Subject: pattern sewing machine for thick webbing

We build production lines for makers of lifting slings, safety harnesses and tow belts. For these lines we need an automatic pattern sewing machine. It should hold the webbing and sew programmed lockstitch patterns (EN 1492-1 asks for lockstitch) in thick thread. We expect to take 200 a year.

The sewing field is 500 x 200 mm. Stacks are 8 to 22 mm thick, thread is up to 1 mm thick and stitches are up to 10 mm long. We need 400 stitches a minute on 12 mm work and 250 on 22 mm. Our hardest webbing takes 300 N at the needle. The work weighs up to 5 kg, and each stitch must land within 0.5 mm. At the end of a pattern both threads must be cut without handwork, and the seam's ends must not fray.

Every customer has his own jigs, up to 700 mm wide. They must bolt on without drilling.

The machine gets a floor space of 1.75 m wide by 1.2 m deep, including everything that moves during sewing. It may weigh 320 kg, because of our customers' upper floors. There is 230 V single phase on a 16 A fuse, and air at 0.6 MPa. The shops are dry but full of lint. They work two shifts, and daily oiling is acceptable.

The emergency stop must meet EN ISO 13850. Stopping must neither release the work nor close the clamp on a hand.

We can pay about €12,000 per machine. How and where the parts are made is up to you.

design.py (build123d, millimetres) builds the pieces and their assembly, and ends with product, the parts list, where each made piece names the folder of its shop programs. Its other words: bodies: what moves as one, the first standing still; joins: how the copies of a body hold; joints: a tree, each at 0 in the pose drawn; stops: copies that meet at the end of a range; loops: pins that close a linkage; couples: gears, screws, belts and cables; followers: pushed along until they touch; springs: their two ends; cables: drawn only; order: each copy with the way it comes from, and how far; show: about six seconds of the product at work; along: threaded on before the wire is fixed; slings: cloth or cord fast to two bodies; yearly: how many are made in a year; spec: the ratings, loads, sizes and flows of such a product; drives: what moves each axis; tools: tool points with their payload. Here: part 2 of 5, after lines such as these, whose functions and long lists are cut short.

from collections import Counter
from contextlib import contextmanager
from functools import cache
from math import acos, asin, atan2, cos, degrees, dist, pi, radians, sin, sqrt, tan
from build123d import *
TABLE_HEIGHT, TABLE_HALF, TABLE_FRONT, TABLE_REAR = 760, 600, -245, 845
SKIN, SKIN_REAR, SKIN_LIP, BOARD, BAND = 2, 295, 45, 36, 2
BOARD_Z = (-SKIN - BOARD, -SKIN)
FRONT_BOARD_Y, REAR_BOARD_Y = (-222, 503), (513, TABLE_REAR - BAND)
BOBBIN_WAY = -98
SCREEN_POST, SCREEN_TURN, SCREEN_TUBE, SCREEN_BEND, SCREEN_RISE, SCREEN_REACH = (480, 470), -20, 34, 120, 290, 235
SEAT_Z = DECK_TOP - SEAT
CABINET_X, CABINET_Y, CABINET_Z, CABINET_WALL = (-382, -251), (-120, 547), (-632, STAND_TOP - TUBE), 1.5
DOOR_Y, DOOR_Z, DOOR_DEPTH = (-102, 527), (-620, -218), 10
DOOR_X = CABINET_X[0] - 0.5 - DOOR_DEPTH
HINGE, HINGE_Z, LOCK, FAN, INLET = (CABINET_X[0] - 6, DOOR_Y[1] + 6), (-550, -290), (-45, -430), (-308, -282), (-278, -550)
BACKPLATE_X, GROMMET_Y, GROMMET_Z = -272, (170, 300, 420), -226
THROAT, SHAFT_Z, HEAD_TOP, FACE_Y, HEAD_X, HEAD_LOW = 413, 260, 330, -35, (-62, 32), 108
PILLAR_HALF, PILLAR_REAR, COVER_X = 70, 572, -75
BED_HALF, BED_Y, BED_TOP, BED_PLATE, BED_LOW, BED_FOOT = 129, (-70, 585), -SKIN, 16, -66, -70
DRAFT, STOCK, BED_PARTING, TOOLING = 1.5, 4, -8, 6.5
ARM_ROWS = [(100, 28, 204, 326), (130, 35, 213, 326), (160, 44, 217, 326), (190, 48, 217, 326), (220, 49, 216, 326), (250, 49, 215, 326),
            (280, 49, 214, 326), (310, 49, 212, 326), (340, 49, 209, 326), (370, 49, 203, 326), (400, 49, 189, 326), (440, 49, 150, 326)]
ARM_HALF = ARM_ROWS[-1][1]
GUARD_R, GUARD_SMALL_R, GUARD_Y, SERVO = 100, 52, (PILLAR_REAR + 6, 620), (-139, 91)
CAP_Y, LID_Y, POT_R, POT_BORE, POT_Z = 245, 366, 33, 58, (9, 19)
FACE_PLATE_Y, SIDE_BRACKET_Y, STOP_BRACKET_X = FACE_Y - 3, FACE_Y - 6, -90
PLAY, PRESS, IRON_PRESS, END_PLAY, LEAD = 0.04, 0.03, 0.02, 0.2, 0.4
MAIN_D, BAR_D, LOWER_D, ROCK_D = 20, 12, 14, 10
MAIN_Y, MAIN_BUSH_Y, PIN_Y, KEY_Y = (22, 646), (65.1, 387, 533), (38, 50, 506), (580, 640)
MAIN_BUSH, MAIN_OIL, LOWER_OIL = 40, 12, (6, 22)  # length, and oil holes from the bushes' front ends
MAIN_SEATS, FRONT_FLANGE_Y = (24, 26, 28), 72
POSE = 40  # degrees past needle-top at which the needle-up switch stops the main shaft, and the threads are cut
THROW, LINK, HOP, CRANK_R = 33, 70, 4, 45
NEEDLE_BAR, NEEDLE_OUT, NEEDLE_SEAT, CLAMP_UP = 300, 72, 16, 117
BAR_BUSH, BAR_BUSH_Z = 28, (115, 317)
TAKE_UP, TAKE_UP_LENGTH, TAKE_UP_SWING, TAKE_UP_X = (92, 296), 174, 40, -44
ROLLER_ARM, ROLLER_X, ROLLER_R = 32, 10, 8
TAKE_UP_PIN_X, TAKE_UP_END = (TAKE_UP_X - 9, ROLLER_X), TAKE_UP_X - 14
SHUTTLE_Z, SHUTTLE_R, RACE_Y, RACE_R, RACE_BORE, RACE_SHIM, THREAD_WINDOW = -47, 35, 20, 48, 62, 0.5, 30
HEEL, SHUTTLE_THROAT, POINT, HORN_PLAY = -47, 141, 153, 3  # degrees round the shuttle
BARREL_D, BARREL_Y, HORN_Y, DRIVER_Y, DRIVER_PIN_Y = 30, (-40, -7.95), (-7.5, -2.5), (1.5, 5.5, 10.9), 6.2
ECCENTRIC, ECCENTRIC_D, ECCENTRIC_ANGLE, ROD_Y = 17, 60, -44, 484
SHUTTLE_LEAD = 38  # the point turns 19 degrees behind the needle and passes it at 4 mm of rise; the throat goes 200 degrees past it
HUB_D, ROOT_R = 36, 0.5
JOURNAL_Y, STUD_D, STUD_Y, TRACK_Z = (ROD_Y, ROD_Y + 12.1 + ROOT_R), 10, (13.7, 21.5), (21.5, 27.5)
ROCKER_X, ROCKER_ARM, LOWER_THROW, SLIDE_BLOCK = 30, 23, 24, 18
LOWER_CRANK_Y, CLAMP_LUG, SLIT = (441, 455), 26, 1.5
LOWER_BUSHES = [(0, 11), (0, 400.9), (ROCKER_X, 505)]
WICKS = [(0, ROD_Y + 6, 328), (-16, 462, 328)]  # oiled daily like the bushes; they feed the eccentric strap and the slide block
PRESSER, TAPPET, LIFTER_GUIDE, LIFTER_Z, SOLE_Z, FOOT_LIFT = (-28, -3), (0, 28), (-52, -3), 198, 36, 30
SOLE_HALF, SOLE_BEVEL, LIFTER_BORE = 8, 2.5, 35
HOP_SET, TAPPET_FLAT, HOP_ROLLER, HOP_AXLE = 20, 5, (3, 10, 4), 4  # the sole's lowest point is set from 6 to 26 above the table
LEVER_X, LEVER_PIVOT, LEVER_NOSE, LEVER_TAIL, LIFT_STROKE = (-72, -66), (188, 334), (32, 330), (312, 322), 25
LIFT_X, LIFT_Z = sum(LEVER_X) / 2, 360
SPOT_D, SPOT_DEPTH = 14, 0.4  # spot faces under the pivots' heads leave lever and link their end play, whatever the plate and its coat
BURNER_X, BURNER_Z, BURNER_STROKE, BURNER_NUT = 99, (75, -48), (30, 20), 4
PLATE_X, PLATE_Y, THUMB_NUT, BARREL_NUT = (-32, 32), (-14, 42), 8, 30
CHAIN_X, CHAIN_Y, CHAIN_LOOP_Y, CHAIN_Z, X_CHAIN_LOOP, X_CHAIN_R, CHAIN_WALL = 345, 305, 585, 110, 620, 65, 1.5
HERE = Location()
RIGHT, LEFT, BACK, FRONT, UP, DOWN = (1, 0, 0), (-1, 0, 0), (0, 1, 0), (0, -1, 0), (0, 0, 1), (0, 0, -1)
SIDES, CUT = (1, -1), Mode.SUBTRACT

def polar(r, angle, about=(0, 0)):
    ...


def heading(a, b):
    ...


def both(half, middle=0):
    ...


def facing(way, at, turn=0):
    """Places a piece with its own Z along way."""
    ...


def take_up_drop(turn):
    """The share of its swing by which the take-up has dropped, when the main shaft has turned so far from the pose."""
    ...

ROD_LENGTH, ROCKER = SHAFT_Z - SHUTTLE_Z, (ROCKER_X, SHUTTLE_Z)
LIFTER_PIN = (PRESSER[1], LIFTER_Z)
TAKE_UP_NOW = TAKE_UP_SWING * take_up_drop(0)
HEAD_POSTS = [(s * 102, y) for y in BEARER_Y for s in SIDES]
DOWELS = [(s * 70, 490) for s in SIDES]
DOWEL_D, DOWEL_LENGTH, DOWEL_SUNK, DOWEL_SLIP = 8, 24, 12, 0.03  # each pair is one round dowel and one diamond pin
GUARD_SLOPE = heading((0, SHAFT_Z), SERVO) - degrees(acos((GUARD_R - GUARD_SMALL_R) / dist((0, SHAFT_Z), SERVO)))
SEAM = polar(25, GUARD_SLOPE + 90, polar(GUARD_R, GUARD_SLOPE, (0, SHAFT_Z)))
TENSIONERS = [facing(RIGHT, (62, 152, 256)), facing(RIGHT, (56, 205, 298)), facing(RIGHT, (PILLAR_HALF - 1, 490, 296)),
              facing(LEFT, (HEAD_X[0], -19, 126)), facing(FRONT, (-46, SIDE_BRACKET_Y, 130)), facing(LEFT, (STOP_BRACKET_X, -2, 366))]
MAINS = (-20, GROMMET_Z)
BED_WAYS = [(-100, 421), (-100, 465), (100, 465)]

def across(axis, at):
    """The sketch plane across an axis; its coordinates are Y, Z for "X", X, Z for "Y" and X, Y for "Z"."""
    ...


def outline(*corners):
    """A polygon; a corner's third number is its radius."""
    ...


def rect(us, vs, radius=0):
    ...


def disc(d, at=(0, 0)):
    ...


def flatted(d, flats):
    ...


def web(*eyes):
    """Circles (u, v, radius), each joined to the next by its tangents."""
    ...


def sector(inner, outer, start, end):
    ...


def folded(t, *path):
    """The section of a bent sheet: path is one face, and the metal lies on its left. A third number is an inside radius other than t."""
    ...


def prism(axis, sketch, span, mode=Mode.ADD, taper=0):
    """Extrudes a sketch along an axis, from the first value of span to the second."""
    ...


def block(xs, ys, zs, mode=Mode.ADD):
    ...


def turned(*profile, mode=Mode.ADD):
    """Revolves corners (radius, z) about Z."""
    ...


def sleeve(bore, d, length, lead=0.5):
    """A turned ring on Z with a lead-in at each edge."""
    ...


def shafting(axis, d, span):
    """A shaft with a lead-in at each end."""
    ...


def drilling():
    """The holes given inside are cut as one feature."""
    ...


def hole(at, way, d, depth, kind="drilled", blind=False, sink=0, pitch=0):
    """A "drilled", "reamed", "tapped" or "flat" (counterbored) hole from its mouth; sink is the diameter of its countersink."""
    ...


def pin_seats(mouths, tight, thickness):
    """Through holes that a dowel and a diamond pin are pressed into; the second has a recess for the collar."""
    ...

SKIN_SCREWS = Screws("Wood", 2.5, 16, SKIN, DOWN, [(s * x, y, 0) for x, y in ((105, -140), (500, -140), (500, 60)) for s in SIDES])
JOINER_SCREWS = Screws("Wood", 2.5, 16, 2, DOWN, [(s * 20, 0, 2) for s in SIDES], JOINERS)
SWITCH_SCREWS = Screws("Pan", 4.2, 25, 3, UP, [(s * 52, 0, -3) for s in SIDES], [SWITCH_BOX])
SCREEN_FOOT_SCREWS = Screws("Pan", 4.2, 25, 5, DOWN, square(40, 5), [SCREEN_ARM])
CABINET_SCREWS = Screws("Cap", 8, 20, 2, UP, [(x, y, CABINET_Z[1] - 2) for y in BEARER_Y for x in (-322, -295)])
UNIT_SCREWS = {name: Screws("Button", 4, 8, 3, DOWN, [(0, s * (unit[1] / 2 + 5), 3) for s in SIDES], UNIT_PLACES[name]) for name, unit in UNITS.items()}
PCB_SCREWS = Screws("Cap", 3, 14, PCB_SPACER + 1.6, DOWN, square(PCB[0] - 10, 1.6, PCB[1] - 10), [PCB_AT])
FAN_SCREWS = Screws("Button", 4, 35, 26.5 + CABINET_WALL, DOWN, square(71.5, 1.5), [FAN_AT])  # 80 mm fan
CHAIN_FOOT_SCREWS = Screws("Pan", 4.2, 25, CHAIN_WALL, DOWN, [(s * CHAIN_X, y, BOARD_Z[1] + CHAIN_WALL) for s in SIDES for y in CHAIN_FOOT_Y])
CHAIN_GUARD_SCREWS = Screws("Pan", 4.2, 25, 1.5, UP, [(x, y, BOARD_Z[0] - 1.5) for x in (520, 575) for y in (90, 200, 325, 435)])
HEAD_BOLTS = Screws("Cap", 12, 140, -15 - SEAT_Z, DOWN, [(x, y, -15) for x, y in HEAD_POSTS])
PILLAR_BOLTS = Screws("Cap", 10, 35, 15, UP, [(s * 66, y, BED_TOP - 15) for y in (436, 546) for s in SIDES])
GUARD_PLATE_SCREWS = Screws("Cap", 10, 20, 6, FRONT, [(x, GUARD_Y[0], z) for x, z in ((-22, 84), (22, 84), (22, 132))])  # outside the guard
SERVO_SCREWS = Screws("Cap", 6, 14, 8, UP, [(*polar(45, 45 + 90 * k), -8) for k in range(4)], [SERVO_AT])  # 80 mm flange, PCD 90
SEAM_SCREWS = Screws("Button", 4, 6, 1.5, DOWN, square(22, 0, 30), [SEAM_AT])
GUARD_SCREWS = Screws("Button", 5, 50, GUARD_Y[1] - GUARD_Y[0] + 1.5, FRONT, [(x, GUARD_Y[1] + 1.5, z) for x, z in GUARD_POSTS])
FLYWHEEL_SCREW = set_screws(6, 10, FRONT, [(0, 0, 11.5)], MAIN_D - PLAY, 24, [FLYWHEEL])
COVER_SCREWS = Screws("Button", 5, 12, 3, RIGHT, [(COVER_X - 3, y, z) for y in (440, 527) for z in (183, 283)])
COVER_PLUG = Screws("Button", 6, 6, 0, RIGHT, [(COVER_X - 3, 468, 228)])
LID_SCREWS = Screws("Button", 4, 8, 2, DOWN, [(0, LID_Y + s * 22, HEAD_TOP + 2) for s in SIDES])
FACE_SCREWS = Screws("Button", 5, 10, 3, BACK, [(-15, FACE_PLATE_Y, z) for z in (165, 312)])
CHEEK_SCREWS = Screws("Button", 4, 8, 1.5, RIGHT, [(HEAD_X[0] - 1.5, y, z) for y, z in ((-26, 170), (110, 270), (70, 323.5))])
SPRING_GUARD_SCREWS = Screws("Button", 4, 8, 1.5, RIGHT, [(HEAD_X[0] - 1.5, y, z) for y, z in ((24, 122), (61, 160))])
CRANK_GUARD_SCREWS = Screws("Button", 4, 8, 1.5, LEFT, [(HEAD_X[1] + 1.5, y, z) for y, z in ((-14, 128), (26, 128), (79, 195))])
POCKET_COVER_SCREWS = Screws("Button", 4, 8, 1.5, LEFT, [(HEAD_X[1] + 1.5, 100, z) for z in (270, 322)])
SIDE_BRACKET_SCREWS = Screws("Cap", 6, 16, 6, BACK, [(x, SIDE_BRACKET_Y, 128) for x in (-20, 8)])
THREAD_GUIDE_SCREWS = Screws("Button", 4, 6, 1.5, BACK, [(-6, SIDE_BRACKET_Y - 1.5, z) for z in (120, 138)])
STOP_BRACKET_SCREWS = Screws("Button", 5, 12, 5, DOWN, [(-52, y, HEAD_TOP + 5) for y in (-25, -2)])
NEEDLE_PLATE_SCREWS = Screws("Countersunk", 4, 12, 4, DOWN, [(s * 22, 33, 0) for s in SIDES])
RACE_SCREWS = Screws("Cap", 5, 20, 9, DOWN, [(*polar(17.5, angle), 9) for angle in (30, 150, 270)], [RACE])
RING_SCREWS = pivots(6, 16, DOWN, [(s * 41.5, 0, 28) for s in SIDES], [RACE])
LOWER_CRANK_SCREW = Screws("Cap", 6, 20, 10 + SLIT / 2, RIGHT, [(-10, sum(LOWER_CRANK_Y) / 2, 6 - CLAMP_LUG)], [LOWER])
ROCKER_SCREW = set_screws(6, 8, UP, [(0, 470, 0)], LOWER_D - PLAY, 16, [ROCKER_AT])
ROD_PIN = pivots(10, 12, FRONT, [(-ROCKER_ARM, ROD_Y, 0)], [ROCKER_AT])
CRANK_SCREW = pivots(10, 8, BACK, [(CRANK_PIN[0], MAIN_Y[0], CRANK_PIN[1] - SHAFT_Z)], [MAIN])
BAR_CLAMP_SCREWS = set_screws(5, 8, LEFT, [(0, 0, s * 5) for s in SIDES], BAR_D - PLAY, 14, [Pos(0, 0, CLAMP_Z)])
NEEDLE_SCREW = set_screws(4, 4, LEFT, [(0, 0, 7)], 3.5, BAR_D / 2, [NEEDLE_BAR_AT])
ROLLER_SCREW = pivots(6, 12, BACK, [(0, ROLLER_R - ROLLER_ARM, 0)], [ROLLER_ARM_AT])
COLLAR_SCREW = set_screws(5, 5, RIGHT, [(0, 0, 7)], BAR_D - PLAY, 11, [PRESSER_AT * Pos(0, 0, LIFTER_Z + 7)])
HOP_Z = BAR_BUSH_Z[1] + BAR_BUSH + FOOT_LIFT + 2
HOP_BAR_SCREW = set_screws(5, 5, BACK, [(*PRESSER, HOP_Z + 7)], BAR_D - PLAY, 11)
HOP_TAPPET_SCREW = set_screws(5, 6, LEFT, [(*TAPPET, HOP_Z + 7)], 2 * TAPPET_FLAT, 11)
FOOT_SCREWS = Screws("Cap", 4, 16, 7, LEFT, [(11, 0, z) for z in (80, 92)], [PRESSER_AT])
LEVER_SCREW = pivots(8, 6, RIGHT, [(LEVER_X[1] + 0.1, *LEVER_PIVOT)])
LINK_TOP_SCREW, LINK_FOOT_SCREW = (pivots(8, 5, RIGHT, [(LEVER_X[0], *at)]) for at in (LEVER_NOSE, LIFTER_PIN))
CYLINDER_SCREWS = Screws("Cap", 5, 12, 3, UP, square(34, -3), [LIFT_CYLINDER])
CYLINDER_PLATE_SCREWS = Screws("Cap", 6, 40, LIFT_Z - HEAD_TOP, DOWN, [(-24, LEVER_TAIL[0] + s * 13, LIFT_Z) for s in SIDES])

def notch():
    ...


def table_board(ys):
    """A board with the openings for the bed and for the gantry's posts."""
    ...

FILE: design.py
def make_front_board():
    with BuildPart() as board:
        table_board(FRONT_BOARD_Y)
        prism("Z", notch(), BOARD_Z, CUT)
        prism("Z", rect(both(45), (BOBBIN_WAY, 0), 20), BOARD_Z, CUT)  # room for the hand that draws the bobbin
        prism("Z", disc(28, SCREEN_POST), BOARD_Z, CUT)
        for side in SIDES:
            prism("Z", rect(both(16, side * CHAIN_X), both(26, FRONT_BOARD_Y[1]), 7), BOARD_Z, CUT)
        for screws in (SKIN_SCREWS, SWITCH_SCREWS, SCREEN_FOOT_SCREWS, CHAIN_GUARD_SCREWS):
            screws.tap(HERE)
    return board.part


def make_rear_board():
    with BuildPart() as board:
        table_board(REAR_BOARD_Y)
        CHAIN_FOOT_SCREWS.tap()
    return board.part


def edge_band(length, screw=False):
    with BuildPart() as band:
        block((0, length), both(BOARD / 2), both(BAND / 2))
        if screw:
            hole((15, 0, BAND / 2), DOWN, 3, BAND)
    return band.part


def make_front_band():
    return edge_band(FRONT_BOARD_Y[1] - FRONT_BOARD_Y[0], screw=True)


def make_side_band():
    return edge_band(REAR_BOARD_Y[1] - REAR_BOARD_Y[0], screw=True)


def make_rear_band():
    return edge_band(2 * TABLE_HALF)


def make_joiner():
    with BuildPart() as joiner:
        prism("Z", rect(both(28), both(BOARD / 2), 2), (0, 2))
        JOINER_SCREWS.clear()
    return joiner.part


def make_table_skin():
    with BuildPart() as skin:
        prism("X", folded(SKIN, (SKIN_REAR, 0), (TABLE_FRONT, 0), (TABLE_FRONT, -SKIN_LIP), (TABLE_FRONT + 15, -SKIN_LIP)), both(TABLE_HALF))
        prism("Z", rect((PLATE_X[0] - 0.5, PLATE_X[1] + 0.5), (PLATE_Y[0] - 0.5, PLATE_Y[1] + 0.5), 4), (-SKIN, 0), CUT)
        SKIN_SCREWS.clear()
    return skin.part


def make_screen_arm():
    with BuildPart() as arm:
        with BuildLine() as path:
            FilletPolyline((0, 0, 5), (0, 0, SCREEN_RISE), (0, -SCREEN_REACH, SCREEN_RISE), radius=SCREEN_BEND)
        with BuildSketch(Plane.XY.offset(5)):
            Circle(SCREEN_TUBE / 2)
            Circle(SCREEN_TUBE / 2 - 2, mode=CUT)
        sweep(path=path.wire())
    return arm.part


def make_screen_flange():
    with BuildPart() as flange:
        prism("Z", disc(72), (0, 5))
        prism("Z", disc(24), (0, 5), CUT)
        SCREEN_FOOT_SCREWS.clear()
    return flange.part


# ---------------------------------------------------------------- cabinet

def make_cabinet_shell():
    (near, far), (front, rear) = (CABINET_X[0] + 2, CABINET_X[1]), CABINET_Y
    with BuildPart() as shell:
        prism("Z", folded(CABINET_WALL, (near, front), (far, front), (far, rear), (near, rear)), (CABINET_Z[0] + 2, CABINET_Z[1] - 2))
        prism("Y", disc(76, FAN), both(3, front), CUT)
        prism("Y", disc(12.3, INLET), both(3, front), CUT)
        prism("X", disc(12.3, MAINS), both(3, far), CUT)
        FAN_SCREWS.clear(HERE)
        for y in GROMMET_Y:
            prism("X", disc(28, (y, GROMMET_Z)), both(3, far), CUT)
        for k in range(7):
            hole((far, 45 * k, -466), LEFT, 4.5, CABINET_WALL)
        for k in range(16):  # air outlet
            prism("Y", web((-350, -580 + 12 * k, 3), (-290, -580 + 12 * k, 3)), both(3, rear), CUT)
    return shell.part


def cabinet_lid(zs):
    (near, far), (front, rear) = (CABINET_X[0] + 2, CABINET_X[1]), CABINET_Y
    prism("Z", outline((near, front), (far, front, 3), (far, rear, 3), (near, rear)), zs)


def make_cabinet_roof():
    with BuildPart() as roof:
        cabinet_lid((CABINET_Z[1] - 2, CABINET_Z[1]))
        CABINET_SCREWS.clear()
    return roof.part


def make_cabinet_floor():
    with BuildPart() as floor:
        cabinet_lid((CABINET_Z[0], CABINET_Z[0] + 2))
    return floor.part


def make_door_frame():
    span = (CABINET_X[0], CABINET_X[0] + 2)
    with BuildPart() as frame:
        prism("X", rect(CABINET_Y, CABINET_Z, 2), span)
        prism("X", rect((DOOR_Y[0] + 18, DOOR_Y[1] - 12), (DOOR_Z[0] + 14, DOOR_Z[1] - 14), 8), span, CUT)
    return frame.part


def make_backplate():
    wall = CABINET_X[1] - CABINET_WALL
    with BuildPart() as plate:
        prism("Z", folded(2, (wall, 512), (BACKPLATE_X, 512), (BACKPLATE_X, -75), (wall, -75)), (-602, -248))
        for screws in (*UNIT_SCREWS.values(), PCB_SCREWS):
            screws.seat_nuts(HERE, 2)
    return plate.part


def make_door():
    (front, rear), (low, top), lip = DOOR_Y, DOOR_Z, DOOR_X + DOOR_DEPTH
    with BuildPart() as door:
        prism("Z", folded(1.5, (lip, rear), (DOOR_X, rear), (DOOR_X, front), (lip, front)), (low + 4, top - 4))
        prism("Y", folded(1.5, (lip, top), (DOOR_X, top), (DOOR_X, low), (lip, low)), (front + 4, rear - 4))
        prism("X", Pos(*LOCK) * flatted(19.3, 16.3), both(3, DOOR_X), CUT)  # cam lock 19 x 16
    return door.part


# ---------------------------------------------------------------- head castings

# Milled faces: the way each looks, its level, the cutter, and the cutter's path
ARM_PADS = [("-Z", BED_TOP, 100, [(-45, 350), (-45, 630), (45, 630), (45, 350)]),
            ("+Z", HEAD_TOP, 100, [(-15 - 24 * row, y) for row in (3, 2, 1, 0) for y in (120, -95)[::(-1) ** row]]), ("+Z", HEAD_TOP, 80, [(0, 450), (0, CAP_Y)]),
            ("-Y", FACE_Y, 100, [(-15, 390), (-15, 100)]), ("+Y", PILLAR_REAR, 100, [(0, 365), (0, 55)]),
            ("-X", COVER_X, 80, [(455, 125), (455, 290), (512, 290), (512, 125)]), ("-X", LEVER_X[1] + 0.1, 32, [(188, 370), (188, 334)]),
            ("+X", 62, 32, [(y, 225 + 16 * row) for row in range(4) for y in (104, 200)[::(-1) ** row]]), ("+X", 56, 32, [(205, 335), (205, 298)])]
BED_PADS = [("+Z", BED_TOP, 100, [(-86, -125), (-86, 640), (0, 640), (0, -125), (86, -125), (86, 640)]),
            ("+Z", -4, 32, [(-32, 0), (-32, 27), (32, 27), (32, 0)]),
            *(("-Z", BED_FOOT, 63, [(x * 1.65, y), (x, y)]) for x, y in HEAD_POSTS)]
# Holes by which the castings are held on the mill; one in the pillar's top then drips oil on the rocker's bush
ARM_SIDE_HOLES = [(PILLAR_HALF, 470, 115), (50, 372, 258), (50, 290, 262), (50, 200, 258)]
PEEP_HOLE = (PILLAR_HALF, 466, 280)
LUG_HOLE = (-75, 206.5, 303)  # lies far enough out for the drill's holder to pass the head
ARM_TOP_HOLES = [(ROCKER_X, LOWER_BUSHES[2][1] + LOWER_OIL[1], 328), (-40, 530, 328), (22, 193, 327)]
BED_HOLES = [(s * 75, y, BED_PARTING + 1) for y in (130, 365) for s in SIDES]
# Upright seats of the race and the lower burner, and the stub of the gate, cut with an end mill's side
BED_SEATS = [("-Z", -21, 20, [(-42, RACE_Y - 10), (42, RACE_Y - 10)]), ("-Z", -36, 20, [(BURNER_X + 45, 0), (BURNER_X + 10, -12), (BURNER_X + 10, 12)]),
             ("-Z", 0, 20, [(BED_HALF + 9, 190), (BED_HALF + 9, 330)])]


def faced(pads, height=8):
    with BuildPart() as cuts:
        for (sign, axis), level, cutter, path in pads:
            prism(axis, web(*[(*at, cutter / 2) for at in path]), (level, level + int(sign + "1") * height))
    add(cuts.part, mode=CUT)


def arm_section(half, low, top, low_r, top_r):
    """A section in X and Z that falls away on both sides of the parting."""
    lean = half * sin(radians(DRAFT))
    return outline((0, low), (half, low + lean, low_r), (half, top - lean, top_r), (0, top), (-half, top - lean, top_r), (-half, low + lean, low_r))


def cheek(sketch, x, radius, keep=lambda edge: True):
    """A side profile drawn from the parting to x, with draft and a rounded rim."""
    with BuildPart() as half:
        prism("X", sketch, (0, x), taper=DRAFT)
        fillet(half.faces().sort_by(Axis.X)[-1 if x > 0 else 0].edges().filter_by(keep), radius)
    return half.part


@cache
def arm_pattern():
    """The arm's outside as cast, parted at X = 0, with stock on the faces to be milled."""
    foot = BED_TOP - STOCK
    pillar = outline((THROAT, foot), (PILLAR_REAR - 6, foot), (PILLAR_REAR - 6, 328, 30), (THROAT, 328, 30))
    head = outline((FACE_Y - STOCK, HEAD_LOW - 1, 5), (36, HEAD_LOW - 1, 10), (118, 205, 20), (118, HEAD_TOP + STOCK, 5), (FACE_Y - STOCK, HEAD_TOP + STOCK, 5))
    window = outline((-16, 138, 4), (26, 138, 6), (70, 190, 10), (70, 318, 4), (-16, 318, 4))
    plinth = outline((THROAT - 2, foot - 1), (PILLAR_REAR - 4, foot - 1), (PILLAR_REAR - 4, 30, 14), (THROAT - 2, 30, 14))
    with BuildPart() as arm:
        for side, head_x in zip(SIDES, HEAD_X[::-1]):
            add([cheek(pillar, side * PILLAR_HALF, 17, lambda edge: edge.center().Z > 10), cheek(plinth, side * 82, 9, lambda edge: edge.center().Z > 0),
                 cheek(head, head_x, 2), cheek(rect((CAP_Y - 14, 404), (310, HEAD_TOP + STOCK), 5), side * 34, 2),
                 cheek(rect((550, PILLAR_REAR + STOCK), (65, 300), 5), side * 40, 2)])
        loft([(across("Y", y) * arm_section(half, low, top, half * 0.8, 12)).face() for y, half, low, top in ARM_ROWS])
        add([cheek(rect((431, 536), (174, 292), 8), COVER_X - STOCK, 2), cheek(outline((207, 266, 9), (284, 278, 9), (284, 314, 9), (207, 314, 9)), -85, 6),
             cheek(web((*LEVER_PIVOT, 13), (LEVER_PIVOT[0], 318, 13)), -44, 2), cheek(disc(62, (152, 256)), 65, 2), cheek(disc(20, (205, 298)), 59, 2)])
        add([cheek(rect((270, 440), (276, 311), 9), -60, 6), cheek(disc(22, LEVER_PIVOT), LEVER_X[1] - 3, 1)])
        prism("X", web((246, 293, 4), (246, 320, 4)), (-70, -90), CUT, taper=-DRAFT)
        for x in HEAD_X:
            prism("X", window, (0, x * 1.1), CUT, taper=-DRAFT)
        prism("X", outline((-50, 196), (62, 196, 10), (100, 222, 10), (100, 276, 6), (106, 286, 6), (106, 314, 8), (-50, 314)), (TAKE_UP_X - 1, -70), CUT, taper=-DRAFT)
        prism("X", outline((10, 142), (49, 132, 8), (57, 180), (10, 180)), (TAKE_UP_X - 1, -70), CUT, taper=-DRAFT)  # for the take-up spring's anchor
        prism("X", rect((50, 107), (279, 313), 8), (3, 50), CUT, taper=-DRAFT)
        for x in (TAKE_UP_X - 2, 4):
            prism("X", disc(23.5, TAKE_UP), (0, x), taper=DRAFT)
    return arm.part


@cache
def arm_cores():
    """The hollows of pillar and arm, each with its prints"""
    with BuildPart() as pillar:
        for side in SIDES:
            add(cheek(rect((THROAT + 14, PILLAR_REAR - 20), (-45, 315), 20), side * 58, 12))
        prism("X", rect((447, 520), (190, 276), 12), (-50, -105), taper=DRAFT)
        prism("Y", disc(44, (0, SHAFT_Z)), (MAIN_BUSH_Y[2], PILLAR_REAR), CUT)
    with BuildPart() as arm:
        prism("Y", arm_section(36, 229, 313, 27, 8), (185, MAIN_BUSH_Y[1] - 3))
        prism("Z", disc(20, (0, LID_Y)), (300, 365))
        prism("Z", disc(20, (0, CAP_Y + 4)), (300, 365))
    return [pillar.part, arm.part]


def make_arm():
    front, middle, rear = MAIN_SEATS
    with BuildPart() as arm:
        add(arm_pattern())
        add(arm_cores(), mode=CUT)
        faced(ARM_PADS)
        with Locations(facing(FRONT, (0, MAIN_BUSH_Y[1], SHAFT_Z))):  # the middle bush's shoulder, as the drill's point leaves it
            Cone(middle / 2 - 0.25, middle / 2 - 2.25, 1.2, align=(Align.CENTER, Align.CENTER, Align.MIN), mode=CUT)
        with drilling():
            for x, y, z in ARM_SIDE_HOLES:
                hole((x, y, z), LEFT, TOOLING, 18)
                hole((-x, y, z), RIGHT, TOOLING, 18)
            for at in ARM_TOP_HOLES:
                hole(at, DOWN, TOOLING, 18)
            hole((*ARM_TOP_HOLES[-1][:2], 214), UP, TOOLING, 23)
            hole(PEEP_HOLE, LEFT, TOOLING, 14)
            # The three seats step down from the rear and are bored in one line; the middle bush passes freely through the rear seat
            hole((0, PILLAR_REAR, SHAFT_Z), FRONT, rear, MAIN_BUSH, "reamed", sink=rear + 1)
            hole((0, THROAT + 14.5, SHAFT_Z), FRONT, middle, THROAT + 14.5 - MAIN_BUSH_Y[1], "reamed", blind=True, sink=middle + 1)
            hole((0, MAIN_BUSH_Y[1], SHAFT_Z), FRONT, front, 4, "reamed")
            hole((0, 185.5, SHAFT_Z), FRONT, front, 185.5 - FRONT_FLANGE_Y, "reamed")
            hole((0, FACE_Y, SHAFT_Z), BACK, front + 6, FRONT_FLANGE_Y - FACE_Y, "flat", blind=True)
            for at in WICKS:
                hole(at, DOWN, 7, 14, sink=9)
            for y in MAIN_BUSH_Y:
                hole((-2, y + MAIN_OIL, HEAD_TOP), DOWN, 7, HEAD_TOP - SHAFT_Z - MAIN_D / 2)
            for at in ((0, 0), PRESSER, TAPPET):
                hole((*at, HEAD_TOP), DOWN, 16, 13, "reamed", sink=17)
            for at, d, sink in (((0, 0), 16, 21), (PRESSER, 16, 18.5), (LIFTER_GUIDE, 8 - IRON_PRESS, 11.5)):
                hole((*at, HEAD_LOW - 1), UP, d, 32, "reamed", sink=sink)
            hole((0, CAP_Y + 4, HEAD_TOP), DOWN, 25, 18, "reamed", sink=26)
            hole((TAKE_UP_X - 2, *TAKE_UP), RIGHT, 24, 2, "flat", blind=True)
            hole((4, *TAKE_UP), LEFT, 24, 2, "flat", blind=True)
            hole((TAKE_UP_X, *TAKE_UP), RIGHT, ROCK_D, 2 - TAKE_UP_X, "reamed", sink=11)
            hole((ROLLER_X, TAKE_UP[0], HEAD_TOP), DOWN, 7, 18)  # lets in the roller arm's pin, and oils the cam
            hole((TAKE_UP_X - 1, *SPRING_ANCHOR), RIGHT, 4, 8, "reamed", blind=True)
            for x, y in DOWELS:
                hole((x, y, BED_TOP), UP, DOWEL_D + DOWEL_SLIP, 13, "reamed", blind=True, sink=9)
            hole((PILLAR_HALF, 490, 296), LEFT, 12, 1, "flat", blind=True)
            hole(LUG_HOLE, BACK, 4, 8, blind=True)
            GUARD_PLATE_SCREWS.tap(through=22)
            for screws in (PILLAR_BOLTS, COVER_SCREWS, LID_SCREWS, FACE_SCREWS, CHEEK_SCREWS, SIDE_BRACKET_SCREWS,
                           SPRING_GUARD_SCREWS, CRANK_GUARD_SCREWS, POCKET_COVER_SCREWS, STOP_BRACKET_SCREWS, LEVER_SCREW, CYLINDER_PLATE_SCREWS):
                screws.tap()
            for place in TENSIONERS[:4]:
                hole(place.position, -Plane(place).z_dir, 5, 10, "tapped", blind=True)
            hole(TENSIONERS[4].position + Vector(0, 6, 0), BACK, 5.5, 4, blind=True)
    return arm.part

@cache
def bed_pattern():
    """The bed as cast, face down: a plate with a skirt, four feet and the hangers of the lower shafts"""
    top, under = BED_TOP + STOCK, BED_TOP - BED_PLATE
    with BuildPart() as pocket:
        prism("Z", rect(both(BED_HALF - 16), (BED_Y[0] + 16, BED_Y[1] - 16), 8), (under, BED_LOW - 1), taper=-DRAFT)
        fillet(pocket.faces().sort_by(Axis.Z)[-1].edges(), 4)
    with BuildPart() as bed:
        for z in (top, BED_LOW):
            prism("Z", rect(both(BED_HALF), BED_Y, 12), (BED_PARTING, z), taper=DRAFT)
        prism("Z", rect(both(BED_HALF - 30), (110, 385), 15), (BED_PARTING + 0.5, top), CUT, taper=-10)
        add(pocket.part, mode=CUT)
        for xs, ys in ((both(50), (-90, -40)), ((105, 140), both(26)), ((-25, 50), (560, 600))):  # gaps for the shuttle, the burner and the shafts
            prism("Z", rect(xs, ys), (under, BED_LOW - 1), CUT, taper=-DRAFT)
        for x, y in HEAD_POSTS:
            prism("Z", disc(42, (x, y)), (under, BED_FOOT - STOCK), taper=DRAFT)
        for xs, ys, low in (((-30, 30), (RACE_Y - 3.5, 54), -78), ((-21, 21), (400, 438), -68), ((ROCKER_X - 15, ROCKER_X + 16), (506, 544), -68),
                            ((BURNER_X - 15, BURNER_X + 3), (-20, 26), -62)):
            prism("Z", rect(xs, ys, 4), (under + 1, low), taper=DRAFT)
        prism("Y", outline((ROCKER_X - 17, SHUTTLE_Z), (ROCKER_X - 3, -70), (ROCKER_X - 17, -70)), (505, 545), CUT)  # lets the rod's pin in
        for window in (rect((-53, BURNER_X - 17), (-52, RACE_Y - 4), 6), rect((-48, 54), (439, 504), 10)):
            for z in (top, under - 1):
                prism("Z", window, (BED_PARTING, z), CUT, taper=-DRAFT)
    return bed.part


def make_bed():
    with BuildPart() as bed:
        add(bed_pattern())
        faced(BED_PADS)
        faced(BED_SEATS, 80)
        with drilling():
            hole((0, RACE_Y, SHUTTLE_Z), BACK, 20, 35, "reamed", sink=21)
            for x, start in ((0, 441), (ROCKER_X, 546)):
                hole((x, start, SHUTTLE_Z), FRONT, 20, 42, "reamed")
            hole((BURNER_X, 0, BURNER_Z[1]), LEFT, 8, 15, "tapped", pitch=1)
            for (x, y), along, top in zip(LOWER_BUSHES, (LOWER_OIL[1], *LOWER_OIL), (-4, BED_TOP, BED_TOP)):
                hole((x, y + along, top), DOWN, 5, top - SHUTTLE_Z - 8, sink=7)
            for at in BED_HOLES:
                hole(at, DOWN, TOOLING, 12)
            for x, y in BED_WAYS:
                hole((x, y, BED_TOP), DOWN, 24, BED_PLATE + 3)
            pin_seats([(x, y, BED_TOP) for x, y in DOWELS], IRON_PRESS, BED_PLATE)
            HEAD_BOLTS.clear(sunk=13)
            PILLAR_BOLTS.clear(sunk=1)
            NEEDLE_PLATE_SCREWS.tap()
            RACE_SCREWS.tap(HERE)
    return bed.part


def spacer(bore, d, length, oil_holes=()):
    with BuildPart() as ring:
        sleeve(bore, d, length)
        for z in oil_holes:
            hole((0, -d / 2, z), BACK, 5, d / 4)
    return ring.part


def make_head_post():
    return spacer(14, 38, BED_FOOT - SEAT_Z)


# ---------------------------------------------------------------- main shaft and needle

# The bushes are 0.25% tight, and are line reamed once more after pressing; their bores are made to size here
def make_main_bush():
    return spacer(MAIN_D, MAIN_SEATS[1] + 2 * PRESS, MAIN_BUSH, [MAIN_OIL])


def make_front_bush():
    r, seat, flange = MAIN_D / 2, MAIN_SEATS[0] / 2 + PRESS, FRONT_FLANGE_Y - MAIN_BUSH_Y[0]
    with BuildPart() as bush:
        turned((r + 0.5, 0), (14, 0), (14, flange), (seat, flange), (seat, MAIN_BUSH - 0.5), (seat - 0.5, MAIN_BUSH), (r + 0.5, MAIN_BUSH),
               (r, MAIN_BUSH - 0.5), (r, 0.5))
        hole((0, -seat, MAIN_OIL), BACK, 5, 6)
    return bush.part


def make_rear_bush():
    r, seat, flange = MAIN_D / 2, MAIN_SEATS[2] / 2 + PRESS, PILLAR_REAR - MAIN_BUSH_Y[2]
    with BuildPart() as bush:
        turned((r + 0.5, 0), (seat - 0.5, 0), (seat, 0.5), (seat, flange), (17, flange), (17, flange + 2), (r + 0.5, flange + 2), (r, flange + 1.5), (r, 0.5))
        hole((0, -seat, MAIN_OIL), BACK, 5, 6)
    return bush.part


def make_bar_bush():
    return spacer(BAR_D, 16.04, BAR_BUSH)


def make_lower_bush():
    return spacer(LOWER_D, 20.05, 40, LOWER_OIL)


def rounded_hub(part, d, root, end, at=(0, 0)):
    """A hub or journal along Y, rounded at its root for the quench."""
    prism("Y", disc(d, at), (root, end))
    fillet(part.edges().filter_by_position(Axis.Y, root - 0.1, root + 0.1).filter_by(lambda edge: abs(edge.length - pi * d) < 0.1), ROOT_R)


def cross_pin(y, r, tight=0):
    hole((r, y, 0), LEFT, 6 - tight, 2 * r, "reamed", sink=7)


def make_main_shaft():
    with BuildPart() as shaft:
        shafting("Y", MAIN_D - PLAY, MAIN_Y)
        prism("Z", web((0, KEY_Y[0] + 3, 3), (0, KEY_Y[1] - 3, 3)), (6.5, 11), CUT)  # DIN 6885 key 6 x 6
        for y in PIN_Y:
            cross_pin(y, MAIN_D / 2, PRESS)
    return shaft.part


def make_needle_crank():
    front = MAIN_Y[0]
    with BuildPart() as crank:
        prism("Y", disc(2 * CRANK_R, polar(HOP / 2, 90 + POSE)), (front, front + 10))  # its eccentric rim makes the foot hop
        rounded_hub(crank, HUB_D, front + 10, front + 22)
        hole((0, front, 0), BACK, MAIN_D, 22, "reamed", sink=21)
        for side in SIDES:  # lightened on the pin's side, as a counterweight; the face that the link sweeps stays closed
            prism("Y", disc(20, polar(32, 90 + POSE + side * 42)), (front + 3, front + 10), CUT)
        fillet(crank.edges().filter_by_position(Axis.Y, *both(0.1, front + 3)), ROOT_R)
        CRANK_SCREW.tap(through=10)
        cross_pin(PIN_Y[0], 18)
    return crank.part


def roller_centre(turn):
    """Where the roller's centre then lies on the cam."""
    at = (ROLLER_X, TAKE_UP[1] - SHAFT_Z + ROLLER_ARM * sin(radians(TAKE_UP_SWING * (0.5 - take_up_drop(turn)))))
    return polar(dist(at, (0, 0)), heading((0, 0), at) - turn)


def make_take_up_cam():
    track = [polar(ROLLER_R, heading(roller_centre(turn - 1), roller_centre(turn + 1)) - 90, roller_centre(turn)) for turn in range(0, 360, 10)]
    with BuildPart() as cam:
        with BuildSketch(across("Y", 65)):
            with BuildLine():
                Spline(*track[::-1], periodic=True)
            make_face()
        extrude(amount=9, dir=FRONT)
        rounded_hub(cam, HUB_D, 56, 44)
        hole((0, 65, 0), FRONT, MAIN_D, 21, "reamed", sink=21)
        cross_pin(PIN_Y[1], 18)
    return cam.part


def make_eccentric():
    centre = polar(ECCENTRIC, ECCENTRIC_ANGLE)
    with BuildPart() as eccentric:
        prism("Y", disc(74, centre), (JOURNAL_Y[1], ROD_Y + 15))
        rounded_hub(eccentric, ECCENTRIC_D - 2 * PLAY, *JOURNAL_Y[::-1], centre)
        rounded_hub(eccentric, HUB_D, ROD_Y + 15, ROD_Y + 29)
        hole((0, ROD_Y, 0), BACK, MAIN_D, 29, "reamed", sink=21)
        cross_pin(PIN_Y[2], 18)
    return eccentric.part


def make_flywheel():
    with BuildPart() as wheel:
        turned((10.5, 0), (23, 0), (24, 1), (24, 17), (93, 17, 6), (93, 53, 6), (72, 53), (70, 31), (10.5, 31), (10, 30.5), (10, 0.5))
        block((0, 12.8), both(3), (0, 31), CUT)  # DIN 6885 keyway
        FLYWHEEL_SCREW.tap(through=16)
    return wheel.part


def make_needle_link():
    with BuildPart() as link:
        prism("Z", web((0, 0, 10), (LINK, 0, 9)), (0, 8))
        for x in (0, LINK):
            hole((x, 0, 8), DOWN, 10, 8, "reamed", sink=11)
    return link.part


def make_needle_clamp():
    with BuildPart() as clamp:
        prism("Y", rect((-10, 14), both(10), 2), (-10, STUD_Y[0]))
        rounded_hub(clamp, STUD_D - PLAY, *STUD_Y)
        hole((0, 0, 10), DOWN, BAR_D, 20, "reamed", sink=13)
        BAR_CLAMP_SCREWS.tap(through=10)
    return clamp.part


def make_needle_bar():
    with BuildPart() as bar:
        shafting("Z", BAR_D - PLAY, (0, NEEDLE_BAR))
        hole((0, 0, 0), UP, 3.52, NEEDLE_SEAT, "reamed", blind=True, sink=4.2)  # needle system 1000
        hole((*polar(3, 225), -0.9), (*polar(1, 225), 1.5), 2, 7)  # the eye that leads the thread down the needle
        NEEDLE_SCREW.tap(through=BAR_D)
    return bar.part


def make_bar_guard():
    with BuildPart() as guard:
        turned((8.5, 0), (10, 0), (10, 16), (8, 20), (8, 94), (7, 95), (6.5, 95), (6.5, 15), (8, 15), (8, 0.5))
    return guard.part


# ---------------------------------------------------------------- shuttle drive

def make_pillar_rod():
    strap, eye = ECCENTRIC_D / 2 + 6, 10
    with BuildPart() as rod:
        with BuildSketch() as plan:
            Circle(strap)
            add(web((20, 0, 11), (ROD_LENGTH, 0, 5)))
            add(disc(2 * eye, (ROD_LENGTH, 0)))
            fillet(plan.vertices().filter_by(lambda corner: abs(corner.Y) > 1), 12)
        extrude(amount=12)
        turned((0, 0), (ECCENTRIC_D / 2, 0), (ECCENTRIC_D / 2, 11.5), (ECCENTRIC_D / 2 + 0.5, 12), (0, 12), mode=CUT)
        hole((ROD_LENGTH, 0, 12), DOWN, 10, 12, "reamed", sink=10.6)
        hole((-strap, 0, 6), RIGHT, 4, 7, sink=8)  # takes oil from the wick at the top of each turn
        shoulder = Vector(*polar(eye, 120))
        hole(shoulder + (ROD_LENGTH, 0, 6), -shoulder, 3, 7)  # catches the oil that runs down the rod
    return rod.part


def make_rocker():
    with BuildPart() as rocker:
        prism("Y", outline((16, -16, 12), (16, 16, 12), (-64, 16, 3), (-64, -16, 3)), (456, ROD_Y))
        prism("Y", rect((-80, -15), both(SLIDE_BLOCK / 2), 4.5), (456, 468.2), CUT)
        hole((-45, 462, 16), DOWN, 4, 7, sink=8)  # oils the slide block
        hole((0, 456, 0), BACK, LOWER_D, ROD_Y - 456, "reamed", sink=15)
        ROD_PIN.tap(through=ROD_Y - 468.2)
        ROCKER_SCREW.tap(through=11)
    return rocker.part


def make_rocker_shaft():
    return ground_pin(LOWER_D, 101)


def make_rocker_sleeve():
    return spacer(LOWER_D, 19, 20.9)


def make_slide_block():
    with BuildPart() as slide:
        prism("Z", rect(both(SLIDE_BLOCK / 2), both(SLIDE_BLOCK / 2 - PLAY), 2), (0, 12.8))
        hole((0, 0, 12.8), DOWN, 10 + PRESS, 12.8, "reamed", sink=10.6)
    return slide.part


def make_lower_crank():
    front, rear = LOWER_CRANK_Y
    with BuildPart() as crank:  # the shuttle is timed at this clamp
        with BuildSketch(across("Y", rear)) as plan:
            add(web((0, 0, 12), (-LOWER_THROW, 0, 10)))
            add(rect(both(10), (-CLAMP_LUG, 0), 2))
            fillet(plan.vertices().filter_by(lambda corner: abs(abs(corner.X) - 10) < 0.01 and corner.Y > -13), 3.2)
        extrude(amount=rear - front, dir=FRONT)
        block(both(SLIT / 2), LOWER_CRANK_Y, (-CLAMP_LUG, 0), CUT)
        hole((0, front, 0), BACK, LOWER_D, rear - front, "reamed", sink=15)
        hole((-LOWER_THROW, front, 0), BACK, 10 - PRESS, rear - front, "reamed", sink=10.6)
        LOWER_CRANK_SCREW.clear()
        LOWER_CRANK_SCREW.tap(through=10)
    return crank.part


def make_lower_shaft():
    with BuildPart() as shaft:
        shafting("Y", LOWER_D - PLAY, (DRIVER_Y[0], LOWER_CRANK_Y[1]))
        hole((-LOWER_D / 2, DRIVER_PIN_Y, 0), RIGHT, 4 - PRESS, LOWER_D, "reamed")
    return shaft.part


def make_shuttle_driver():
    """Hub and arm lie behind the needle, 3 mm clear of the shuttle's back; only the crescent reaches forward, 5 mm clear of the barrel."""
    face, back, end = DRIVER_Y
    hub, inner, outer, arm, bridge = 12, BARREL_D / 2 + 5, RACE_BORE / 2 - 2, (203, 262), (190, 275)
    with BuildPart() as driver:
        with BuildSketch(across("Y", back)) as plan:
            add(sector(8, outer - 2, *arm))
            add(sector(inner, outer, *bridge))
            Circle(hub)
            fillet(plan.vertices().filter_by(lambda corner: arm[0] - 1 < heading((0, 0), tuple(corner)) % 360 < arm[1] + 1), 3.2)
        extrude(amount=back - face, dir=FRONT)
        prism("Y", disc(2 * hub), (end, face))
        prism("Y", sector(inner, outer, *bridge), (face, HORN_Y[1]))
        with BuildSketch(across("Y", HORN_Y[1])) as horns:  # they push the shuttle at throat and heel, and let the thread by
            add(sector(inner, outer, SHUTTLE_THROAT + HORN_PLAY, 360 + HEEL - HORN_PLAY))
            fillet(horns.vertices(), 3)
        extrude(amount=HORN_Y[1] - HORN_Y[0], dir=FRONT)
        hole((0, face, 0), BACK, LOWER_D, end - face, "reamed")
        x, z = polar(hub, 180 - SHUTTLE_LEAD)
        hole((x, DRIVER_PIN_Y, z), (-x, 0, -z), 4, 2 * hub, "reamed")
    return driver.part


def make_shuttle_race():
    flat, bore = -4 - SHUTTLE_Z, RACE_BORE / 2
    with BuildPart() as race:
        turned((10.5, RACE_SHIM), (24, RACE_SHIM), (24, 4), (RACE_R - 0.5, 4), (RACE_R, 4.5), (RACE_R, 27.5), (RACE_R - 0.5, 28), (SHUTTLE_R + 0.5, 28),
               (SHUTTLE_R, TRACK_Z[1]), (SHUTTLE_R, TRACK_Z[0]), (bore, TRACK_Z[0]), (bore, 9), (10.05, 9), (10.05, RACE_SHIM + 0.5))
        block(both(30), (flat, RACE_R), (0, 28), CUT)
        block(both(40), (flat - 4, RACE_R), both(4, RACE_Y), CUT)  # the lower burner's way
        prism("Y", rect(both(THREAD_WINDOW / 2), (RACE_Y - 4, 35), 4), (0, RACE_R), CUT)  # needle and loop cross the whole track here
        RACE_SCREWS.clear()
        RING_SCREWS.tap()
    return race.part


def make_race_shim():
    with BuildPart() as shim:  # chosen from 0.1 to 1 thick, to set the shuttle's point 0.15 from the needle
        prism("Z", disc(48), (0, RACE_SHIM))
        prism("Z", disc(20.5), (0, RACE_SHIM), CUT)
        RACE_SCREWS.clear()
    return shim.part


def make_race_ring():
    with BuildPart() as ring:
        prism("Z", disc(2 * RACE_R), (0, 4))
        prism("Z", disc(RACE_BORE), (0, 4), CUT)
        block(both(THREAD_WINDOW / 2), (0, RACE_R), (0, 4), CUT)
        block(both(30), (41, RACE_R), (0, 4), CUT)
        fillet(ring.edges().filter_by(Axis.Z).filter_by_position(Axis.X, *both(THREAD_WINDOW / 2 + 1)), 2)
        for side in SIDES:
            hole((side * 41.5, 0, 4), DOWN, 6.2, 4)
    return ring.part


def make_needle_plate():
    with BuildPart() as plate:
        prism("Z", rect(PLATE_X, PLATE_Y, 4), (-4, 0))
        hole((0, 0, 0), DOWN, 5, 4, sink=6)
        NEEDLE_PLATE_SCREWS.clear()
    return plate.part


# ---------------------------------------------------------------- take-up and tensioners

SPRING_EYE, SPRING_ANCHOR = (TAKE_UP[0] - 30, TAKE_UP[1] + 1.5), (42, 142)  # the spring lies behind its guard
CHECK_WIRE, CHECK_COIL, CHECK_ARM, CHECK_ANGLE = 0.8, 6.1, 26, 225
CHECK_STOP = TENSIONERS[4] * Rot(0, 0, CHECK_ANGLE) * Pos(17, 1.7, 0)
# Coil springs: wire, outside, active coils, free and fitted length
SPRINGS = {"take_up": (1.8, 11, 58, 118, round(dist(SPRING_EYE, SPRING_ANCHOR) - 4, 1)), "presser": (1.8, 17, 20, 155, BAR_BUSH_Z[1] - LIFTER_Z - 21),
           "ring": (1, 9, 5, 15, 12 + END_PLAY), "tension": (1.1, 11, 3, 11, 8)}


def coil(name):
    wire, outside, _, _, fitted = SPRINGS[name]
    with BuildPart() as spring:
        prism("Z", disc(outside), (0, fitted))
        prism("Z", disc(outside - 2 * wire), (0, fitted), CUT)
    return spring.part


def make_take_up_spring():
    return coil("take_up")


def make_presser_spring():
    return coil("presser")


def make_ring_spring():
    return coil("ring")


def make_tension_spring():
    return coil("tension")


def make_take_up_lever():
    with BuildPart() as lever:
        prism("X", web((0, 0, 11), (-TAKE_UP_LENGTH + 30, 4, 3.5), (-TAKE_UP_LENGTH, 10, 4.5)), (TAKE_UP_X - 6, TAKE_UP_X - 2))
        prism("X", disc(22), (TAKE_UP_END, TAKE_UP_X - 6))
        hole((TAKE_UP_X - 2, 0, 0), LEFT, ROCK_D, 12, "reamed", sink=10.6)
        hole((TAKE_UP_X - 2, -TAKE_UP_LENGTH, 10), LEFT, 4, 4, sink=5)
        hole((TAKE_UP_X - 2, SPRING_EYE[0] - TAKE_UP[0], SPRING_EYE[1] - TAKE_UP[1]), LEFT, 4 - PRESS, 4, "reamed")
        hole((TAKE_UP_PIN_X[0], 0, 11), DOWN, 4, 22, "reamed")
    return lever.part


def make_thrust_washer():
    with BuildPart() as washer:
        turned((5.1, 0), (10, 0), (10, 1.6), (9.7, 1.9), (5.4, 1.9), (5.1, 1.6))
    return washer.part


def ground_pin(d, length, pins=()):
    r = (d - PLAY) / 2
    with BuildPart() as pin:
        turned((0, 0), (r - LEAD, 0), (r, LEAD), (r, length - LEAD), (r - LEAD, length), (0, length))
        for z in pins:
            hole((0, d / 2, z), FRONT, 4 - PRESS, d, "reamed")
    return pin.part


def make_take_up_shaft():
    return ground_pin(ROCK_D, ROLLER_X + 6 - TAKE_UP_END, [x - TAKE_UP_END for x in TAKE_UP_PIN_X])


def make_roller_arm():
    with BuildPart() as arm:
        with BuildSketch(across("X", -6)) as side:
            Circle(11)
            add(rect((ROLLER_R - ROLLER_ARM, 0), both(6)))
            fillet(side.vertices().filter_by(lambda corner: -12 < corner.X < 0), 6)
        extrude(amount=12)
        hole((6, 0, 0), LEFT, ROCK_D, 12, "reamed", sink=10.6)
        ROLLER_SCREW.tap()
        mouth = Vector(0, *polar(11, 90 + TAKE_UP_SWING / 2 - TAKE_UP_NOW))
        hole(mouth, -mouth, 4, 22, "reamed")
    return arm.part


def make_cam_roller():
    with BuildPart() as roller:  # crowned, since its axis tilts with the arm
        with BuildSketch(Plane.XZ):
            with BuildLine():
                crown = CenterArc((0, 0), ROLLER_R, -30, 60)
                Polyline(crown @ 1, (3, 4), (3, -8), (4.5, -8))
                FilletPolyline((4.5, -8), (4.5, -4), crown @ 0, radius=ROOT_R)
            make_face()
        revolve(axis=Axis.Z)
    return roller.part


def make_tension_post():
    with BuildPart() as post:  # locks the stud, and gives the sewing thread a smooth way round it
        turned((0, 0), (5.5, 0), (5.5, 4.7), (4, 4.7), (4, 11.5), (3.5, 12), (0, 12))
        hole((0, 0, 12), DOWN, 5, 12, "tapped")
    return post.part


def tension_plate(d):
    with BuildPart() as plate:
        turned((4.1, 0), (d / 2 - 2, 0), (d / 2, 1.2), (d / 2, 2.5), (4.1, 2.5))
    return plate.part


def make_tension_disc():
    return tension_plate(24)


def make_tension_wheel():
    return tension_plate(64)


def tension_nut(length):
    with BuildPart() as knob:
        turned((0, 0), (7.5, 0), (8, 0.5), (8, length - 1), (7, length), (0, length))
        hole((0, 0, length), DOWN, 5, length, "tapped")
    return knob.part


def make_thumb_nut():
    return tension_nut(THUMB_NUT)


def make_barrel_nut():
    return tension_nut(BARREL_NUT)


def make_thread_guide():
    """The thread runs from the check spring up through the left eye to the take-up, and down through the other two to the needle bar."""
    y, top = SIDE_BRACKET_Y, 150
    with BuildPart() as guide:
        prism("X", folded(1.5, (y, 94), (y, top), (y - 18, top)), (-61, 0))
        prism("Y", rect((-70, -12), (80, 141), 3), both(3, y), CUT)
        for x in (-55, -41):
            hole((x, y - 12, top), DOWN, 4, 1.5, sink=5)
        hole((-6, y - 1.5, 100), BACK, 4, 1.5, sink=5)
        THREAD_GUIDE_SCREWS.clear()
    return guide.part


# ---------------------------------------------------------------- presser foot

def make_presser_bar():
    with BuildPart() as bar:
        shafting("Z", BAR_D - PLAY, (72, HOP_Z + 16))
        block((4, 7), both(7), (72, 100), CUT)
        FOOT_SCREWS.tap(through=10)
    return bar.part


def make_presser_foot():
    flat, toe, rim = PRESSER[0] + 4, SOLE_HALF, SOLE_Z + SOLE_BEVEL
    with BuildPart() as foot:  # the sole is bevelled all round, to ride up a step in the work
        prism("Y", outline((flat, 100), (flat, 66, 8), (-11, SOLE_Z, 5), (toe - SOLE_BEVEL, SOLE_Z), (toe, rim), (toe, SOLE_Z + 3.5), (-7, SOLE_Z + 3.5, 3.5),
                           (flat + 7, 68, 8), (flat + 7, 100)), both(toe))
        for s in SIDES:
            prism("X", outline((s * (toe - SOLE_BEVEL), SOLE_Z), (s * toe, SOLE_Z), (s * toe, rim)), (flat, toe), CUT)
        hole((0, 0, SOLE_Z), UP, 5.5, 3.5, sink=7.5)
        FOOT_SCREWS.clear(HERE)
    return foot.part


def make_presser_collar():
    with BuildPart() as collar:
        sleeve(BAR_D, 22, 14)
        COLLAR_SCREW.tap(through=7)
    return collar.part


def make_hop_bracket():
    with BuildPart() as bracket:
        with BuildSketch(across("Z", HOP_Z)) as plan:
            add(web((*PRESSER, 11), (PRESSER[0], TAPPET[1], 9), (*TAPPET, 11)))
            fillet(plan.vertices().sort_by_distance((-18, 18, 0))[0], 7)
        extrude(amount=14)
        for at in (PRESSER, TAPPET):
            hole((*at, HOP_Z + 14), DOWN, BAR_D, 14, "reamed", sink=13)
        HOP_BAR_SCREW.tap(through=7)
        HOP_TAPPET_SCREW.tap(through=7)
    return bracket.part


TAPPET_Z = SHAFT_Z + CRANK_R - HOP / 2 + FOOT_LIFT + HOP_ROLLER[1] / 2 - HOP_AXLE
HOP_ROLLER_AT = facing(BACK, (*TAPPET, TAPPET_Z + HOP_AXLE))


def make_hop_tappet():
    """With the needle down and the foot on the work, the tappet is let down on the crank and locked by the screw on its flat"""
    screw_z, fork = HOP_Z + 7 - TAPPET_Z, HOP_ROLLER[2] / 2 + 0.2
    with BuildPart() as tappet:
        shafting("Z", BAR_D - PLAY, (0, screw_z + HOP_SET + 8))
        block((TAPPET_FLAT, BAR_D), both(BAR_D), (screw_z - 2.5, screw_z + HOP_SET + 2.5), CUT)
        prism("X", web((0, -5, fork), (0, HOP_AXLE + 6, fork)), both(BAR_D), CUT)
        hole((0, -BAR_D / 2, HOP_AXLE), BACK, HOP_ROLLER[0] - PRESS, BAR_D, "reamed")
    return tappet.part


def make_lifter():
    with BuildPart() as lifter:
        prism("Z", outline((LEVER_X[0], PRESSER[1] - 8, 1), (PRESSER[0] + 10, PRESSER[1] - 11, 8), (PRESSER[0] + 10, PRESSER[1] + 11, 8),
                           (LEVER_X[0], PRESSER[1] + 8, 1)), both(7, LIFTER_Z))
        prism("Z", disc(15, LIFTER_GUIDE), (LIFTER_Z + 7 - LIFTER_BORE, LIFTER_Z))
        hole((*PRESSER, LIFTER_Z + 7), DOWN, BAR_D, 14, "reamed", sink=13)
        hole((*LIFTER_GUIDE, LIFTER_Z + 7), DOWN, 8 + PRESS, LIFTER_BORE, "reamed", sink=11)  # the countersink holds oil
        LINK_FOOT_SCREW.tap()
    return lifter.part


def spot_faced_pivot(face, at, thickness):
    hole((face, *at), RIGHT, SPOT_D, SPOT_DEPTH, "flat", blind=True)
    hole((face + SPOT_DEPTH, *at), RIGHT, 8, thickness - SPOT_DEPTH, "reamed")


def make_lift_lever():
    y, z = LEVER_TAIL
    with BuildPart() as lever:
        prism("X", web((*LEVER_NOSE, 9), (*LEVER_PIVOT, 12), (y + 3, z, 7.5)), LEVER_X)
        prism("X", web((y - 1, z, 3.1), (y + 3, z, 3.1)), LEVER_X, CUT)
        spot_faced_pivot(LEVER_X[0], LEVER_PIVOT, 6)
        LINK_TOP_SCREW.tap(through=6)
    return lever.part


def make_lift_link():
    face = LEVER_X[0] - 5.1
    with BuildPart() as link:
        prism("X", web((*LEVER_NOSE, 8), (20, 245, 7), (*LIFTER_PIN, 8)), (face, face + 5))
        for at in (LEVER_NOSE, LIFTER_PIN):
            spot_faced_pivot(face, at, 5)
    return link.part


def make_cylinder_plate():
    with BuildPart() as plate:
        prism("Z", rect((LIFT_X - 24, -14), both(24, LEVER_TAIL[0]), 4), (LIFT_Z - 8, LIFT_Z))
        hole((LIFT_X, LEVER_TAIL[0], LIFT_Z - 8), UP, 25, 8)
        block(both(5, LIFT_X), (LEVER_TAIL[0] - 24, LEVER_TAIL[0]), (LIFT_Z - 8, LIFT_Z - 4), CUT)
        CYLINDER_SCREWS.clear(HERE, sunk=5)
        CYLINDER_PLATE_SCREWS.clear()
    return plate.part


def make_cylinder_post():
    return spacer(6.6, 16, LIFT_Z - 8 - HEAD_TOP)


# ---------------------------------------------------------------- covers and brackets of the head

def make_face_plate():
    span, slot = (FACE_PLATE_Y, FACE_Y), TAKE_UP_X - 4
    with BuildPart() as plate:
        prism("Y", outline((HEAD_X[0] - 1.5, 152, 2), (32, 152, 2), (32, 242, 2), (52, 242, 2), (40, 298, 2), (8, 298, 2), (8, HEAD_TOP, 6),
                           (HEAD_X[0] - 1.5, HEAD_TOP, 2)), span)
        prism("Y", web((slot, 202, 4), (slot, 313, 4)), span, CUT)
        prism("Y", web((slot, 140, 5), (slot, 184, 5)), span, CUT)
        FACE_SCREWS.clear()
    return plate.part


def make_take_up_guard():
    face = FACE_PLATE_Y
    with BuildPart() as guard:
        prism("X", outline((face, 329), (-103, 329, 24), (-103, 245, 30), (-58, 176, 10), (face, 176), (face, 185), (-53, 185, 4), (-94, 248, 22),
                           (-94, 320, 15), (face, 320)), (-38, -33))
    return guard.part


def make_cheek_plate():
    span = (HEAD_X[0] - 1.5, HEAD_X[0])
    with BuildPart() as plate:
        prism("X", outline((FACE_Y, 152, 2), (-16, 152, 2), (-16, 290, 3), (70, 290, 3), (70, 255, 3), (117, 255, 3), (117, 329, 3),
                           (FACE_Y, 329, 2)), span)
        CHEEK_SCREWS.clear()
    return plate.part


def make_spring_guard():
    with BuildPart() as plate:
        prism("X", outline((36, 288, 3), (36, 165, 8), (8, 128, 3), (8, 112, 3), (34, 112, 8), (68, 152, 10), (68, 288, 3)), (HEAD_X[0] - 1.5, HEAD_X[0]))
        SPRING_GUARD_SCREWS.clear()
    return plate.part


def make_crank_guard():
    x, out, (front, rear), (low, top) = HEAD_X[1], CRANK_R + HOP / 2 + 2, (-21, 71.5), (209, 320.5)
    with BuildPart() as guard:  # a hood over crank, link and cam, whose foot shuts the rest of the window
        prism("Y", folded(1.5, (x + 1, top), (out, top), (out, low), (x, low), (x, 180)), (front, rear))
        prism("Z", folded(1.5, (x + 1, front - 4), (out + 1.5, front - 4), (out + 1.5, rear + 4), (x + 1, rear + 4)), (low + 2.5, top - 2.5))
        prism("X", outline((front, 121, 3), (34, 121, 5), (86, 183, 5), (86, 202, 3), (front, 202)), (x, x + 1.5))
        CRANK_GUARD_SCREWS.clear()
    return guard.part


def make_pocket_cover():
    with BuildPart() as cover:
        prism("X", rect((77, 115), (263, 329), 3), (HEAD_X[1], HEAD_X[1] + 1.5))
        POCKET_COVER_SCREWS.clear()
    return cover.part


def make_pillar_cover():
    with BuildPart() as cover:
        prism("X", rect((431, 536), (174, 292), 8), (COVER_X - 3, COVER_X))
        COVER_PLUG.tap(through=3)
        COVER_SCREWS.clear()
    return cover.part


def make_arm_lid():
    with BuildPart() as lid:
        prism("Z", rect(both(26), both(29, LID_Y), 5), (HEAD_TOP, HEAD_TOP + 2))
        hole((0, LID_Y, HEAD_TOP + 2), DOWN, 6, 2, "reamed")
        LID_SCREWS.clear()
    return lid.part


def make_name_plate():
    with BuildPart() as plate:
        prism("X", rect((298, 404), (270, 288), 4), (ARM_HALF, ARM_HALF + 1))
    return plate.part


def make_oil_pot():
    with BuildPart() as pot:  # holds silicone oil for the thread, and plugs the arm's front core hole
        turned((0, -10), (12, -10), (12.5 + PRESS, -9), (12.5 + PRESS, 0), (20, 0), (20, 6), (POT_R, 6), (POT_R, POT_Z[1]), (0, POT_Z[1]))
        prism("Z", disc(POT_BORE), POT_Z, CUT)
    return pot.part


def make_pot_lid():
    spigot = POT_BORE / 2 - 0.2
    with BuildPart() as lid:
        turned((0, -3), (spigot - 0.5, -3), (spigot, -2.5), (spigot, 0), (POT_R, 0), (POT_R, 3, 2), (0, 3))
        for y in both(8):  # the thread goes in, over the felt and out
            hole((0, y, 3), DOWN, 4, 6, sink=6)
    return lid.part


def guard_outline(inset=0):
    return web((0, SHAFT_Z, GUARD_R - inset), (*SERVO, GUARD_SMALL_R - inset))


def make_motor_plate():
    span = (PILLAR_REAR, GUARD_Y[0])
    with BuildPart() as plate:
        prism("Y", guard_outline(), span)
        prism("Y", rect(both(40), (66, 190), 6), span)
        prism("Y", disc(54, (0, SHAFT_Z)), span, CUT)
        prism("Y", disc(70.4, SERVO), span, CUT)  # the servo's 70 mm pilot
        hole((82, PILLAR_REAR, SHAFT_Z), BACK, 8, 6, "tapped", pitch=1)
        GUARD_PLATE_SCREWS.slot((SERVO[0], 0, SERVO[1] - SHAFT_Z))
        SERVO_SCREWS.tap(HERE, through=6)
        GUARD_SCREWS.tap(through=6)
    return plate.part


def make_guard_rim():
    with BuildPart() as rim:
        with BuildSketch(across("Y", GUARD_Y[1])):
            add(guard_outline())
            add(guard_outline(1.5), mode=CUT)
            with Locations(SEAM):
                Rectangle(10, 0.6, rotation=GUARD_SLOPE, mode=CUT)
        extrude(amount=GUARD_Y[1] - GUARD_Y[0], dir=FRONT)
        SEAM_SCREWS.clear(HERE)
    return rim.part


def make_seam_strap():
    with BuildPart() as strap:  # joins the rim's ends from inside
        prism("Z", rect(both(17), both(21), 2), (-4.5, -1.5))
        SEAM_SCREWS.tap(through=3)
    return strap.part
